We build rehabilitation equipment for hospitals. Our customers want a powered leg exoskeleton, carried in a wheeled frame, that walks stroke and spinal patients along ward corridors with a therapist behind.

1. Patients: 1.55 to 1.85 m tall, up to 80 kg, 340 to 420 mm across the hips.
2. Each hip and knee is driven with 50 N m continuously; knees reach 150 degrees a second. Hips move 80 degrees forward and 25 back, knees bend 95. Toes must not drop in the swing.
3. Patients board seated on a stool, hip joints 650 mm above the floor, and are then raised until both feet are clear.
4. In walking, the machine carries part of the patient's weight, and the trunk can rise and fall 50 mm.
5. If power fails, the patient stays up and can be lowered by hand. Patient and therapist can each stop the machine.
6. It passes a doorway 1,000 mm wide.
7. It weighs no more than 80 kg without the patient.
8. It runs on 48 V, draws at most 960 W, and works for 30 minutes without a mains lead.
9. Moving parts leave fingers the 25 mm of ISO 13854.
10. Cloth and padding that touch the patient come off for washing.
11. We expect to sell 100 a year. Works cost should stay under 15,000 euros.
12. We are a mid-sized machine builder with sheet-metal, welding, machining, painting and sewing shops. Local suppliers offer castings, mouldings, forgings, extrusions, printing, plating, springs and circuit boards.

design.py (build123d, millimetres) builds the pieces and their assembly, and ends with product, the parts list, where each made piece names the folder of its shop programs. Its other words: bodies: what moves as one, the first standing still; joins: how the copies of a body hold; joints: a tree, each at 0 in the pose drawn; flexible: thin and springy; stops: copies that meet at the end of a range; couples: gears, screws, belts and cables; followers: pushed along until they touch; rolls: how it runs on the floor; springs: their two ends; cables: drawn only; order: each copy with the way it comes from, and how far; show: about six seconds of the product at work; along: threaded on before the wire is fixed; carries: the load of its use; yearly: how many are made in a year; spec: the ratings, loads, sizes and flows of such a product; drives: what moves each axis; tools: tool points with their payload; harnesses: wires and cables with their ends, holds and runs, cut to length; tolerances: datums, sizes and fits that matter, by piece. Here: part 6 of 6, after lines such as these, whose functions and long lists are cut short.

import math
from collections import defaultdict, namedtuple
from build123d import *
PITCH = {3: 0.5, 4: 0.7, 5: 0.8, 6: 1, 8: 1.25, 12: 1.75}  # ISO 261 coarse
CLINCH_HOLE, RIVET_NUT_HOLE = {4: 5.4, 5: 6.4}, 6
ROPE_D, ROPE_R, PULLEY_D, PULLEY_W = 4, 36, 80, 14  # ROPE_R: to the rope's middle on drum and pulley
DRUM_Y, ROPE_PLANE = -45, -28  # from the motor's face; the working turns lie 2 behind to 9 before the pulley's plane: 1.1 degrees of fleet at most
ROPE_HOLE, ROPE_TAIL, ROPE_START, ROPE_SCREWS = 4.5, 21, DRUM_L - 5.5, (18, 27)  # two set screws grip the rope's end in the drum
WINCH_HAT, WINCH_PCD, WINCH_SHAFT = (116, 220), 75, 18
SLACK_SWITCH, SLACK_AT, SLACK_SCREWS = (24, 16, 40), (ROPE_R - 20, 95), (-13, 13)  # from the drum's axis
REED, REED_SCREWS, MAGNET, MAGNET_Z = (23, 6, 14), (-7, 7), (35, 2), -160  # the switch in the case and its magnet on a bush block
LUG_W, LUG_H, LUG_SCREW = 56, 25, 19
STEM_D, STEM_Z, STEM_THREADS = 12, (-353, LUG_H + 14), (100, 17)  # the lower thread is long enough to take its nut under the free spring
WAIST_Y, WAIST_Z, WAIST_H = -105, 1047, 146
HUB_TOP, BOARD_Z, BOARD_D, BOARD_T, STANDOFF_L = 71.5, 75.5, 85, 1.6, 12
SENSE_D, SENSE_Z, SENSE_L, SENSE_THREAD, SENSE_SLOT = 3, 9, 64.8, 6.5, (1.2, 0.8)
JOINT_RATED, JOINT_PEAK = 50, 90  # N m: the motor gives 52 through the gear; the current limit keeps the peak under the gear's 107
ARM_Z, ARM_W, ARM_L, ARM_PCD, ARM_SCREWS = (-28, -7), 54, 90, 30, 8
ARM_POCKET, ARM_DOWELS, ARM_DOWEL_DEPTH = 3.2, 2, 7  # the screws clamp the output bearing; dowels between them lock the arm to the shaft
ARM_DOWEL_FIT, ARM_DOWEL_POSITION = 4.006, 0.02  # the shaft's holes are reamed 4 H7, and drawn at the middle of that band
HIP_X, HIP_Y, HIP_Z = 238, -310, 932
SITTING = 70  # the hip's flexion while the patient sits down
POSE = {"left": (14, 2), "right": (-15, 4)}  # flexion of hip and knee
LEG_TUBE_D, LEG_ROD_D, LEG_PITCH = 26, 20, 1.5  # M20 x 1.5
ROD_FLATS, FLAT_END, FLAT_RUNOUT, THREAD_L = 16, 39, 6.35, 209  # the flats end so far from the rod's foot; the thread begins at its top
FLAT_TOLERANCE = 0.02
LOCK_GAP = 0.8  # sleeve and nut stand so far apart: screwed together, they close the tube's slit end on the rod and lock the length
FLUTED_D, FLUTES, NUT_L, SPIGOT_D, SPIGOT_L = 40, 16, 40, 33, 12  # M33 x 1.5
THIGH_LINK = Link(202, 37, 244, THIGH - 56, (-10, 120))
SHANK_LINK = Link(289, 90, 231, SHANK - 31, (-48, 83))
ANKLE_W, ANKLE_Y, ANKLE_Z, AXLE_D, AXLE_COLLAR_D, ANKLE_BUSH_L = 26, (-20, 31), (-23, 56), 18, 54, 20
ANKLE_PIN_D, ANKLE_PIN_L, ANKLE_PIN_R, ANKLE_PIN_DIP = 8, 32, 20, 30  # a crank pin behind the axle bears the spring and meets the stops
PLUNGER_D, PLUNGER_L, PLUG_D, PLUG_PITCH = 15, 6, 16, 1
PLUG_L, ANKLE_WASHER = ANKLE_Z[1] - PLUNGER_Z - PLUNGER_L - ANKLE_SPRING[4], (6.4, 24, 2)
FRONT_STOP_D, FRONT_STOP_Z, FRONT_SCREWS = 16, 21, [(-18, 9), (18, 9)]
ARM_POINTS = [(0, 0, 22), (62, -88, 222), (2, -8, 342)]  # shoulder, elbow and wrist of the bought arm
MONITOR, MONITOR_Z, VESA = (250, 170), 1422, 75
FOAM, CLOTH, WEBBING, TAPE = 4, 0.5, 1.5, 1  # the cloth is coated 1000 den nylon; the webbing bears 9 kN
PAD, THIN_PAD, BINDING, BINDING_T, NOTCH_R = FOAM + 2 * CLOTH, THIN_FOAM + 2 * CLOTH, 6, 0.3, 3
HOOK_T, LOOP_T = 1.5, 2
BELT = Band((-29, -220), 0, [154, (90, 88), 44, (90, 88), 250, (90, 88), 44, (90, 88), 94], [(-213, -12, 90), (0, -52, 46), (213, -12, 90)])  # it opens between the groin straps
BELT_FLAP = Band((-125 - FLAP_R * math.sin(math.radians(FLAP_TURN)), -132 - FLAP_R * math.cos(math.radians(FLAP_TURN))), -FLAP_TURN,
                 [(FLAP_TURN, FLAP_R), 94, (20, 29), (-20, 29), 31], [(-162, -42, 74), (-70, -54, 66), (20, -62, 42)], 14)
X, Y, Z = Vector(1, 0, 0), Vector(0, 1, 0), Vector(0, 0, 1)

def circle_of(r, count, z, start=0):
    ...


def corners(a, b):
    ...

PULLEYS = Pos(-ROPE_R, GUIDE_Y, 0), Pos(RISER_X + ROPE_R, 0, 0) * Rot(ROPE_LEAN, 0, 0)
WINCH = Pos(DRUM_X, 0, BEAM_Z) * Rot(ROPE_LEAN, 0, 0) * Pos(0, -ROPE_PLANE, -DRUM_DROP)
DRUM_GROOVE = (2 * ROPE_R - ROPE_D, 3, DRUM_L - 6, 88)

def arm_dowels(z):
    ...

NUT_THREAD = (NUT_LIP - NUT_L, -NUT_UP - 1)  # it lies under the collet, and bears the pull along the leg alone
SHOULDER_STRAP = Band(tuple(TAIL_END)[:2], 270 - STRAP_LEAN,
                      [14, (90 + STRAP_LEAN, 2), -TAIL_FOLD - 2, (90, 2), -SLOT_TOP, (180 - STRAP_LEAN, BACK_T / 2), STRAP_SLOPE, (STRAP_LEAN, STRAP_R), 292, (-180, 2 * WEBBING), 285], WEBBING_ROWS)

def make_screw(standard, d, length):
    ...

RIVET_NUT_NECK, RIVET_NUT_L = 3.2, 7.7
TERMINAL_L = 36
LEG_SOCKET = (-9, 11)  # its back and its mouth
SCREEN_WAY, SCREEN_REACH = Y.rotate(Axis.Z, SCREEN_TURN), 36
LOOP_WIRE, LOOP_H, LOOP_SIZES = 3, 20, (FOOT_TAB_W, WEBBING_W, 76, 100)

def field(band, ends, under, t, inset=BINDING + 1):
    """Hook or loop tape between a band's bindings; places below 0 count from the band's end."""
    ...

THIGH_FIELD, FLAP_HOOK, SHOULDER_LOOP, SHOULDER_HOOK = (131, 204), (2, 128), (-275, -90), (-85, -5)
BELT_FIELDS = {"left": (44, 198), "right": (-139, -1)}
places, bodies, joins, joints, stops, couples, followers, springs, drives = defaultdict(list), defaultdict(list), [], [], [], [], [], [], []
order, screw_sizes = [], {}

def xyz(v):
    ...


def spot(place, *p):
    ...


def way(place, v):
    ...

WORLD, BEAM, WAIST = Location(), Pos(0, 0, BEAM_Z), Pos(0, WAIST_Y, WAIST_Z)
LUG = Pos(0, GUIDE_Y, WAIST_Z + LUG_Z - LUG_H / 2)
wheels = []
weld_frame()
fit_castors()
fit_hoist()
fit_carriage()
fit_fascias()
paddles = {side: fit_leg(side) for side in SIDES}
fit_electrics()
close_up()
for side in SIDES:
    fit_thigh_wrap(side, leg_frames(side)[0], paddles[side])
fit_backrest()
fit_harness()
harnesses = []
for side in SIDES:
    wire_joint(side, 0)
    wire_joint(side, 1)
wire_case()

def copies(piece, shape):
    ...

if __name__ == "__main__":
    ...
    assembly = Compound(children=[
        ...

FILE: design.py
        *copies("Right belt field", field(BELT, BELT_FIELDS["right"], PAD, LOOP_T)),  # Right belt field
        *copies("Belt flap hook", field(BELT_FLAP, FLAP_HOOK, -HOOK_T, HOOK_T, 10)),  # Belt flap hook
        *copies("Shoulder strap loop", field(SHOULDER_STRAP, SHOULDER_LOOP, WEBBING, LOOP_T, 0)),  # Shoulder strap loop
        *copies("Shoulder strap hook", field(SHOULDER_STRAP, SHOULDER_HOOK, WEBBING, HOOK_T, 0)),  # Shoulder strap hook
        *copies("Button screw M5x16", make_screw("ISO7380", 5, 16)),  # Button screw M5x16
        *copies("Cap screw M5x10", make_screw("ISO4762", 5, 10)),  # Cap screw M5x10
        *copies("Countersunk screw M6x55", make_screw("ISO10642", 6, 55)),  # Countersunk screw M6x55
        *copies("Countersunk screw M6x20", make_screw("ISO10642", 6, 20)),  # Countersunk screw M6x20
        *copies("Set screw M4x5", make_screw("ISO4026", 4, 5)),  # Set screw M4x5
        *copies("Button screw M6x25", make_screw("ISO7380", 6, 25)),  # Button screw M6x25
    ])


def made(material, finish, *names, **more):
    return {name: {"folder": name.lower().replace(" ", "_"), "material": material, "finish": finish, **more} for name in names}


def bought(name, material, finish, grams, *threads):
    return {"bought": name, "material": material, "finish": finish, "grams": grams, **({"threads": list(threads)} if threads else {})}


def thread(male, d, start, end, pitch=None):
    return {"male": male, "d": d, "pitch": pitch or PITCH[d], "from": xyz(start), "to": xyz(end)}


STAINLESS, TOUGH, ALLOY, STRONG, SHEET, TITANIUM = "stainless steel 304", "alloy steel 42CrMo4", "aluminium 6061-T6", "aluminium 7075-T6", "aluminium 5052-H32", "titanium grade 2"
SILVER, BRONZE_PAINT, ROSE_PAINT = "#b4c3da paint", "#c4a58f paint", "#cfa29c paint"
BRONZE, ROSE, BRIGHT, BLACK = [f"{colour} anodised aluminium" for colour in ("#c4a58f", "#cfa29c", "#d0d8e4", "#17181c")]
DARK_FOAM, GREY_CLOTH, FIELD_CLOTH, PALE_CLOTH = "#23262e plastic", "#93adbd plastic", "#8399b0 plastic", "#c9d6e4 plastic"
REDUCER = "strain wave reducer, high-torque cup component set CSG-20, 100 to 1, 52 N m"
MOTOR = "frameless BLDC motor 48 V 275 W, stator 70 x 10, with flying leads, 0.75 N m at 3500 rpm"
ROLLER = "crossed roller ring bearing RB 4010 UU"
WORM = "worm gear motor 48 V 120 W, self-locking, 50 N m at 8 rpm, with rotary limit switches, multi-turn position potentiometer (3 turns) and hand override"
WIDTH_SCREW = "lead screw Tr16 x 4, right and left hand, 704 long, with flanged bronze nuts"
FIXED_CASTOR, SWIVEL_CASTOR = "fixed castor, rubber 100 x 26, plate 90 x 62, 80 kg", "swivel castor with brake, rubber 100 x 26, plate 90 x 62, 80 kg"
PADDED = {"Back pad": 1550, "Seat pad": 1030, "Shoulder pad": 700, "Belt": 2550, "Belt flap": 570, "Belt tab": 710, "Thigh wrap": 1700, "Thigh strap": 1350, "Thigh guard": 430,
          "Thigh tab": 560, "Knee strap": 1300, "Shin pad": 760, "Calf strap": 1050, "Heel cup": 700, "Instep strap": 290, "Toe strap": 320}  # the length of each binding
FIELDS = {"Belt tab loop": (86, 120), "Belt tab hook": (86, 80), "Thigh tab loop": (62, 95), "Thigh tab hook": (62, 65), "Knee tab loop": (38, 140), "Knee tab hook": (38, 65),
          "Calf tab loop": (38, 105), "Calf tab hook": (38, 55), "Instep tab loop": (25, 115), "Instep tab hook": (25, 40), "Toe tab loop": (25, 90), "Toe tab hook": (25, 30),
          "Knee field": (38, 65), "Calf field": (38, 50), "Left thigh field": (64, 65), "Right thigh field": (64, 65), "Left belt field": (85, 145), "Right belt field": (85, 125),
          "Belt flap hook": (100, 105), "Shoulder strap loop": (38, 185), "Shoulder strap hook": (38, 80)}
WRIST = Vector(ARM_POINTS[2]) + SCREEN_WAY * SCREEN_REACH


def stride(left, right):
    """A moment of the gait, from the flexion of each leg's hip and knee."""
    return {f"{side} {name}": angle - drawn for side, angles in (("left", left), ("right", right)) for name, angle, drawn in zip(("hip", "knee"), angles, POSE[side])}


GAIT = [((8, 10), (-2, 45)), ((-6, 4), (28, 50)), ((-20, 4), (26, 3))]

product = {
    "name": "Framed lower-limb rehabilitation exoskeleton",
    "yearly": 100,
    "pieces": {
        **made(STAINLESS, SILVER, "Low rail", "Left upright", "Right upright", "Rear post", "Left loop", "Right loop", "Handrail", "Push handle", "Castor pad", "Rail end", "Top beam", "Control case", "Case stay", "Battery case"),
        **made(SHEET, SILVER, "Control cover", "Battery cover"),
        **made(SHEET, "aluminium", "Winch bracket"),
        **made(SHEET, ROSE_PAINT, "Front fascia", "Rear fascia"),
        **made(STAINLESS, "stainless steel", "Battery strap", "Cup washer", "Pulley bush", "Short pulley bush", "Slanted pulley bush", "Cuff spacer"),
        **made(STAINLESS, "stainless steel", "Spring holder", threads=[thread(True, STEM_D, Z * z, Z * (z + e * length)) for z, e, length in zip(STEM_Z, (1, -1), STEM_THREADS)]),
        **made(TOUGH, "blackened steel", "Output shaft", "Motor shaft", "Seal sleeve", "Bearing spacer"),
        **made("spring steel", "blackened steel", "Lift spring", "Ankle spring"),
        **made(STAINLESS, "stainless steel", "Sense rod", threads=[thread(True, SENSE_D, Z * 0, Z * SENSE_THREAD)]),
        **made("phosphor bronze", "bronze", "Ankle plunger", "Thrust collar", "Rod slipper"),
        **made(ALLOY, ROSE, "Rod clamp", "Upright cap", "Guide cap"),
        **made(ALLOY, BRIGHT, "Rope drum", "Pulley", "Screen block", "Screen block cap", "Stop plate", "Monitor plate", "Left bush block", "Right bush block", "Waist end", "Waist arm", "Motor housing", "Motor lid", "Bearing plate"),
        **made(ALLOY, "aluminium", "Rotor hub", "Magnet hub"),
        **made(ALLOY, BLACK, "Carriage plate", "Spring lug", "Back post", "Waist slide", "Handwheel", "Width stop"),
        **made(STRONG, BRONZE, "Hip hanger", "Knee yoke", "Output arm", "Tube cap", "Thigh tube", "Shank tube", "Thigh clamp", "Left shin clamp", "Right shin clamp", "Shin bracket"),
        **made(STRONG, BRONZE, "Left ankle block", "Right ankle block", threads=[thread(False, PLUG_D, *[(0, ANKLE_PIN_R, ANKLE_Z[1] - z) for z in (0, PLUG_L + 2)], PLUG_PITCH)]),
        **made(ALLOY, BRONZE, "Hip guard", "Gear housing", "Shroud", "Shin slider"),
        **made(ALLOY, BRONZE, "Thigh sleeve", "Shank sleeve", threads=[thread(False, SPIGOT_D, Z * LOCK_GAP, Z * SPIGOT_L, LEG_PITCH)]),
        **made(ALLOY, BRONZE, "Length nut", threads=[thread(True, SPIGOT_D, Z * 3, Z * SPIGOT_L, LEG_PITCH)]),
        **made("phosphor bronze", "bronze", "Nut insert", threads=[thread(False, LEG_ROD_D, *[Z * z for z in NUT_THREAD], LEG_PITCH)]),
        **made(TOUGH, "nickel", "Thigh rod", threads=[thread(True, LEG_ROD_D, Z * THIGH_LINK.rod, Z * (THIGH_LINK.rod - THREAD_L), LEG_PITCH)]),
        **made(TOUGH, "nickel", "Shank rod", threads=[thread(True, LEG_ROD_D, Z * SHANK_LINK.rod, Z * (SHANK_LINK.rod - THREAD_L), LEG_PITCH)]),
        **made(TITANIUM, BRONZE_PAINT, "Ankle axle", "Stirrup"),
        **made(SHEET, BRONZE, "Thigh band", "Thigh paddle"),
        **made(STRONG, BLACK, "Foot plate", "Belt bar", "Belt sleeve"),
        **made(STRONG, "aluminium", "Hip stop block", "Knee stop block"),
        **made("rubber PU", "black rubber", "Stop buffer"),  # cast polyether urethane, 60 Shore D
        **made("rubber", "black rubber", "Sole", "Left insole", "Right insole"),
        **made("cork", "black", "Heel filler", "Fore filler"),  # firm rubber-bound cork
        **made("PC", "clear", "Back plate"),
        **made("ABS", "#b7cde6 plastic", "Shin shell"),
        **made("foam", DARK_FOAM, *[f"{name} liner" for name in PADDED]),
        **made("fabric", GREY_CLOTH, *[f"{name} {part}" for name in PADDED for part in ("inner cloth", "cover")]),
        **made("fabric", GREY_CLOTH, "Link strap", "Knee tab", "Calf tab", "Paddle loop", "Instep tab", "Toe tab", "Webbing eye", "Thigh eye", "Calf eye"),
        **made("fabric", "#4f6a8f plastic", "Groin strap", "Belt link"),
        **made("acetal (POM)", "black plastic", "Spring guide", "Rope keeper", "Cable liner"),
        **made("fabric", PALE_CLOTH, "Shoulder strap", "Hanger strap", "Strap keeper"),
        **made("FR4", "green", "Joint board", "Main board"),
        **{name: {"bought": f"{standard} M{d}x{length}"} for name, (standard, d, length) in screw_sizes.items()},
        **{f"{name} bearing {part} ring": {"bought": f"BEARING {size}"} for name, size in (("Pulley", 6201), ("Screw", 6001), ("Motor", 6801)) for part in ("inner", "outer")},
        "Dome nut": {"bought": "DIN1587 M6"},
        **{f"Washer M{d}": {"bought": f"ISO7089 M{d}"} for d in (4, 6)},
        "Pulley pin": {"bought": "ISO2338 12x40"},
        "Short pulley pin": {"bought": "ISO2338 12x35"},
        "Keeper pin": {"bought": "ISO2338 6x40"},
        "Stem nut": {"bought": "ISO4032 M12"},
        **{name: bought(f"hardened dowel pin {size}, steel, ISO 8734", "hardened steel, 60 HRC", "ground steel", grams)
           for name, size, grams in (("Dowel", "4 m6 x 12", 1.2), ("Stop pin", "6 m6 x 28", 6.2), ("Waist dowel", "6 m6 x 16", 3.6), ("Clamp dowel", "6 m6 x 16", 3.6), ("Yoke dowel", "6 m6 x 30", 6.7), ("Ankle pin", "8 m6 x 32", 12.6))},
        "Shaft clip": {"bought": "DIN6799 7"},
        "O-ring": {"bought": "ORING 70x1"},
        "Clinch standoff": {"bought": "STANDOFF M3x8"},
        **{f"Clinch nut M{d}": {"bought": f"CLINCH M{d}"} for d in CLINCH_HOLE},
        "Rivet nut": bought("blind rivet nut M4, small countersunk head, sheet 0.5-3", "stainless steel", "stainless steel", 1.1, thread(False, 4, Z * -RIVET_NUT_NECK, Z * -RIVET_NUT_L)),
        "Main switch": {"bought": "SWITCH rocker"},
        "Lift switch": bought("rocker switch 21 x 15, up-off-down, momentary, 6 A", "nylon", "black plastic", 5),
        "Circular spline": bought(REDUCER, "cast iron", "grey steel", 130),
        "Flexspline": bought(REDUCER, "alloy steel", "bright steel", 56),
        "Wave generator": bought(REDUCER, "bearing steel", "bright steel", 84),
        "Stator": bought(MOTOR, "laminated silicon steel", "copper", 195),
        "Rotor": bought(MOTOR, "steel ring with neodymium magnets", "nickel", 72),
        "Output bearing outer ring": bought(ROLLER, "bearing steel", "ground steel", 93),
        "Output bearing inner ring": bought(ROLLER, "bearing steel", "ground steel", 67),
        "Output seal": bought("shaft seal G 50 x 58 x 4", "rubber NBR", "black rubber", 5),
        "Pole ring": bought("encoder pole ring 38 x 30 x 2, 20 axial poles", "bonded neodymium", "black", 5),
        "Angle magnet": bought("diametric ring magnet 12 x 6 x 2, N42", "neodymium", "nickel", 1.3),
        "Friction shim": bought("diamond-coated friction shim for a size 20 cup, 32 x 16.5 x 0.15", "steel", "nickel", 0.6),
        "Sense bush": bought("plastic plain bush 3 x 4.5 x 5", "nylon", "grey plastic", 0.1),
        "Shim ring": bought("shim ring 12 x 14.6 x 1", "steel", "steel", 0.4),
        "Motor key": bought("parallel key DIN 6885 A 3 x 3 x 8", "steel C45", "steel", 0.5),
        "Drum key": bought("parallel key DIN 6885 A 6 x 6 x 28", "steel C45", "steel", 7.5),
        "Standoff": bought("hexagon standoff M3 x 12, stud 6", "brass", "nickel", 2, thread(True, 3, Z * 0, Z * -6), thread(False, 3, Z * STANDOFF_L, Z * 4)),
        "Fan": bought("axial fan 50 x 50 x 10, 12 V 1.2 W", "pbt, glass-filled", "black plastic", 24),
        "Fan guard": bought("wire fan guard 50", "steel", "chrome", 5),
        "Housing grommet": bought("strain relief grommet for 6.4 cable, hole 9, wall 3", "rubber", "black rubber", 1),
        "Loop grommet": bought("strain relief grommet, bore 8.6, hole 12, wall 1.5", "rubber", "black rubber", 1),
        "Screen grommet": bought("strain relief grommet for 4.8 cable, hole 9, wall 1.5", "rubber", "black rubber", 1),
        "Fan grommet": bought("sleeve grommet, bore 3.5, hole 9, wall 3", "rubber", "black rubber", 1),
        "Battery grommet": {**bought("rubber grommet for a 30 mm hole, 30 x 24, 2.5 mm panel", "rubber", "black rubber", 4), "flexible": True},
        "Cable clip": bought("nylon P-clip for 6.4 cable, hole 4.3", "nylon", "black plastic", 1),
        "Tie mount": bought("self-adhesive cable tie mount 19 x 19", "nylon", "white plastic", 1),
        "Rod buffer": bought("self-adhesive rubber buffer ring 20 x 29 x 10", "rubber", "black rubber", 4),
        "Rail bumper": bought("self-adhesive rubber bumper tape 65 x 1", "rubber", "#dfe3d2 plastic", 9),
        "Cable strap": bought("hook-and-loop cable strap 20 x 200", "fabric", "black", 4),
        "Tube strap": bought("hook-and-loop cable strap 14 x 200", "fabric", "black", 3),
        "Front castor bracket": bought(FIXED_CASTOR, "zinc steel", "zinc steel", 290),
        "Front wheel": bought(FIXED_CASTOR, "rubber", "#4a5262 plastic", 190),

        "Rear castor plate": bought(SWIVEL_CASTOR, "zinc steel", "zinc steel", 240),
        "Rear castor fork": bought(SWIVEL_CASTOR, "zinc steel", "zinc steel", 330),
        "Rear wheel": bought(SWIVEL_CASTOR, "rubber", "#4a5262 plastic", 190),
        "Guide rod": bought("hardened chromed hollow shaft 20 h6 x 14 x 1000", "hardened shaft steel", "chrome", 1258),
        "Waist rod": bought("hardened chromed hollow shaft 16 h6 x 7 x 662", "hardened shaft steel", "chrome", 845),
        "Ball bush": bought("linear ball bush 20 x 32 x 80, long, 1400 N", "bearing steel", "ground steel", 180),
        "Slide bush": bought("sintered bronze bush 16 x 20 x 50", "sintered bronze", "bronze", 38),
        "Lug bush": bought("sintered bronze bush 12 x 16 x 25", "sintered bronze", "bronze", 15),
        "Float buffer": bought("push-on rubber buffer ring 11.5 x 25 x 10", "rubber", "black rubber", 4),
        "Stem washer": bought("large washer 13 x 37 x 3", "stainless steel", "stainless steel", 22),
        "Rod washer": bought("large washer 5.3 x 20 x 1.5", "stainless steel", "stainless steel", 3.5),
        "Drum circlip": {**bought("shaft circlip DIN 471 18 x 1.2, groove 17 x 1.3", "spring steel", "blackened steel", 1.1), "flexible": True},
        "Slack switch": bought("slack-rope switch with roller, 1 NO, 24 V 1 A, JST XH socket", "nylon", "black plastic", 40, *[thread(False, 4, (0, 0, z), (0, -9, z)) for z in SLACK_SCREWS]),
        "Top switch": bought("flat reed switch 23 x 14 x 6, 1 NC, opens at 2.5 mT, 24 V 0.25 A, M3 inserts, flying leads", "nylon", "black plastic", 4, *[thread(False, 3, (x, 0, 0), (x, REED[1], 0)) for x in REED_SCREWS]),
        "Top magnet": bought("disc magnet 35 x 2, N45, axial", "neodymium", "nickel", 14.5),
        "Hole plug": bought("hole plug 20 mm, flat head 24, panel 0.8 to 3.2", "pa66", "black plastic", 1.3),
        "Crank clip": bought("self-adhesive clip for 8 mm rod", "nylon", "black plastic", 1.5),
        "Hand crank": bought("hand crank, 6 mm hexagon, shank 8 x 170, throw 60", "steel", "zinc steel", 115),
        "Ankle bush": bought("wrapped PTFE-lined bush 18 x 20 x 20", "bronze", "bronze", 9),
        "Spacer sleeve": bought("compression limiter sleeve 6.4 x 9 x 7", "stainless steel", "stainless steel", 1.7),
        "Ankle washer": bought("large washer 6.4 x 24 x 2", "stainless steel", "stainless steel", 6.6),
        "Spring plug": bought("headless screw plug M16 x 1 x 7, hexagon socket", "stainless steel", "stainless steel", 9, thread(True, PLUG_D, Z * 0, Z * PLUG_L, PLUG_PITCH)),
        "Cuff key": bought("low parallel key DIN 6885-3 A 5 x 3 x 32", "steel C45", "steel", 3.6),
        "Wave washer": {**bought("wave spring washer for a 21 mm bearing, 17 x 20.8, 20 N", "spring steel", "blackened steel", 0.3), "flexible": True},
        "Lead screw": bought(WIDTH_SCREW, "steel C45", "blackened steel", 800),
        "Left lead nut": bought(WIDTH_SCREW, "bronze", "bronze", 125),
        "Right lead nut": bought(WIDTH_SCREW, "bronze", "bronze", 125),
        "Winch motor": bought(WORM, "aluminium", "dark grey paint", 3700, *[thread(False, 6, (x, 0, z), (x, 12, z)) for x, z, _ in circle_of(WINCH_PCD / 2, 4, 0, 45)]),
        "Winch shaft": bought(WORM, "steel C45", "steel", 500),
        "Rope terminal": bought("swaged rope terminal for 4 mm rope, M12 socket, hexagon 18", "stainless steel", "stainless steel", 42, thread(False, STEM_D, Z * 0, Z * 15)),
        "Battery": bought("lithium-ion battery pack 48 V 15 Ah, 18650 cells, with 20 A protection board and thermistor", "ABS", "blue plastic", 4300),
        "Stop button": bought("emergency stop head 22 mm, 40 mm mushroom, twist release", "nylon", "red plastic", 30, thread(True, 22, Z * 0, Z * -20, 1.5)),
        "Stop contacts": bought("contact block 2 NC positive opening, 10 A, with fixing ring M22", "nylon", "black plastic", 25, thread(False, 22, Z * 0, Z * -19, 1.5)),
        "Charge socket": bought("GX16 panel socket, 2 pins, 5 A", "zinc", "nickel", 10, thread(True, 16, Z * 0, Z * -11, 1)),
        "Panel nut": bought("panel nut M16 x 1", "brass", "nickel", 3, thread(False, 16, Z * 0, Z * -3, 1)),
        "Front stop": bought("latching stop button 16 mm, square bezel, 2 NC positive opening, 3 A", "nylon", "black plastic", 14, thread(True, FRONT_STOP_D, Z * 0, Z * -10, 1)),
        "Leg socket": bought("M12 power panel socket, 4 pins, 63 V 12 A, front mount", "brass", "nickel", 18, thread(True, 16, Z * 0, Z * LEG_SOCKET[0], 1)),
        "Screen arm": bought("jointed friction arm 400, M6 studs", "aluminium", "black paint", 520, thread(True, 6, Z * 0, Z * -10), thread(True, 6, WRIST, WRIST + SCREEN_WAY * 7)),
        "Patient screen": bought("touch screen 9 inch, 12 V 6 W, CAN, M6 socket", "ABS", "#1b1e2a plastic", 520, thread(False, 6, Z * 0, Z * 9)),
        "Therapist screen": bought("touch panel computer 10 inch, 12 V 10 W, CAN, VESA 75", "ABS", "#1b1e2a plastic", 780, *[thread(False, 4, (x, y, 0), (x, y, 9)) for x, y in corners(VESA, VESA)]),
        "Clamp lever": bought("adjustable clamping lever M6 x 20, lever 45 mm, zinc", "zinc", "black paint", 38, thread(True, 6, Z * 0, Z * -20)),
        "Thumb screw": bought("knurled thumb screw M5 x 8", "aluminium", BRONZE, 5, thread(True, 5, Z * 8, Z * 0)),
        "Buckle": bought("quick-release harness buckle with adjuster for 38 mm webbing, 9 kN", "aluminium", BLACK, 45),
        **{f"Strap loop {w}": bought(f"welded rectangular loop for {w} mm webbing, wire 3", "stainless steel", "stainless steel", round(0.11 * w + 2)) for w in LOOP_SIZES},
        "Hook tape": bought("self-adhesive hook-and-loop tape 38 x 70", "fabric", "black", 2),
        **{f"{name} binding": bought(f"nylon binding tape {35 if name == 'Back pad' else 18} x 0.3, {mm} long", "fabric", DARK_FOAM, round(0.005 * mm)) for name, mm in PADDED.items()},
        **{name: bought(f"sew-on {'hook' if 'hook' in name else 'loop'} tape {w} x {mm}", "fabric", FIELD_CLOTH, round(0.0004 * w * mm, 1)) for name, (w, mm) in FIELDS.items()},
        "Cloth washer": bought("large washer 4.3 x 12 x 1.6", "stainless steel", "stainless steel", 1.2),
    },
    "bodies": dict(bodies),
    "joins": joins,
    "joints": joints,
    "stops": stops,
    "couples": couples,
    "followers": followers,
    "springs": springs,
    "drives": drives,
    "tolerances": {
        # The rods' flats slide in the tubes' broached guides, and are gauged before plating
        **{name: {"features": [{"at": [0, s * ROD_FLATS / 2, link.rod / 2], "place": FLAT_TOLERANCE} for s in (-1, 1)]} for name, link in (("Thigh rod", THIGH_LINK), ("Shank rod", SHANK_LINK))},
        # Each piece's two dowel holes are reamed in one set-up
        "Output shaft": {"features": [{"at": xyz(p), "size": "JS7", "position": ARM_DOWEL_POSITION} for p in arm_dowels(ARM_Z[1])]},
        "Output arm": {"features": [{"at": xyz(p), "position": ARM_DOWEL_POSITION} for p in arm_dowels(ARM_Z[1] - ARM_POCKET - ARM_DOWEL_DEPTH / 2)]},
    },
    "rolls": {"along": [0, -1, 0], "wheels": wheels},
    "tools": [{"on": "Belt bar-1", "at": [0, HIP_Y, WAIST_Z], "payload_kg": 80}],
    "carries": [{"on": ["Groin strap-1", "Groin strap-2"], "newtons": 800}],  # the patient sits in the groin straps
    # Supply rails
    #   48 V, 20 A: battery with its protection board > battery lead > 20 A fuse > two DC relays in series, the second bridged by a precharge
    #     relay and 22 ohms > a 7.5 A fuse for each joint, 5 A for the winch. The controller reads the rail behind each relay before it starts.
    #   12 V, 3 A: step-down on the main board, behind a 2 A fuse and the main switch: screens, and, behind a 0.75 A fuse, the relay coils, which lie between the two channels of the stop buttons.
    #   12 V, 1 A and 3.3 V on each joint board, from its 48 V; 3.3 V on the main board. The charge socket reaches the battery through a diode and a 5 A fuse.
    # Drivers and inputs
    #   Hip and knee motors: the bridge of their joint board, by the motor leads; supply and CAN come by the joint's outlet and cable, a star quad.
    #     No joint has a holding brake. At a stop, and without power, a 16 A relay on the main board lays 1.8 ohms across their bus: under 50 N m a joint sinks at about 45 degrees a second.
    #   Under each joint board: an absolute encoder for the output, and three linear Hall sensors for the rotor. Fans: a switch on the joint board, by the fan lead.
    #   Winch: a bridge with a current shunt on the main board, by the winch lead; its worm holds the lift without power, and the hand crank lowers it.
    #     Height potentiometer and slack-rope switch: the hoist sensors' harness. Top switch: its own lead.
    #   Rear stop button, main switch and lift switch: the panel harness. Front stop button: the front cables. Either button drops the relays that feed all five motors.
    "harnesses": harnesses,
    # Galvanised wire rope 7 x 19, 11.3 kN; of its 4.5 turns, 2.9 stay on the drum at the lowest. It ends in the terminal on the sprung holder, and is listed on the carriage
    "cables": [{"d": ROPE_D, "finish": "steel", "through": [
        ["drum", spot(WINCH, -DRUM_GROOVE[0] / 2, DRUM_Y + ROPE_START, 0), xyz(way(WINCH, (-0.7, 0, -1)))],
        *[["frame", spot(WINCH, *(Y * (DRUM_Y + ROPE_START - ROPE_D * k / 4) - X.rotate(Axis.Y, -90 * k) * ROPE_R)), xyz(way(WINCH, -Z.rotate(Axis.Y, -90 * k)))] for k in range(1, 19)],
        *[["frame", spot(BEAM * PULLEYS[k], *(out * ROPE_R)), xyz(way(PULLEYS[k], Y.cross(out)))] for k, out in ((1, -X), (1, Z), (0, Z), (0, X))],
        ["carriage", spot(LUG, 0, 0, LUG_H + TERMINAL_L), [0, 0, -1]]]}],
    "order": order,
    "show": [{"move": {"lift": 60, "width screw": -1080}, "seconds": 2},
             *[{"move": {**stride(a, b), "roll": 150 * (k + 1)}, "seconds": 0.6} for k, (a, b) in enumerate(GAIT + [(b, a) for a, b in GAIT])],
             {"move": {**stride((SITTING, 55), (SITTING, 55)), "lift": -120}, "seconds": 3}],
    "spec": {"grams": 80000, "volts": 48, "watts": 960, "loads": [{"joint": f"left {name}", "newton_metres": JOINT_RATED} for name in ("hip", "knee")]},
}
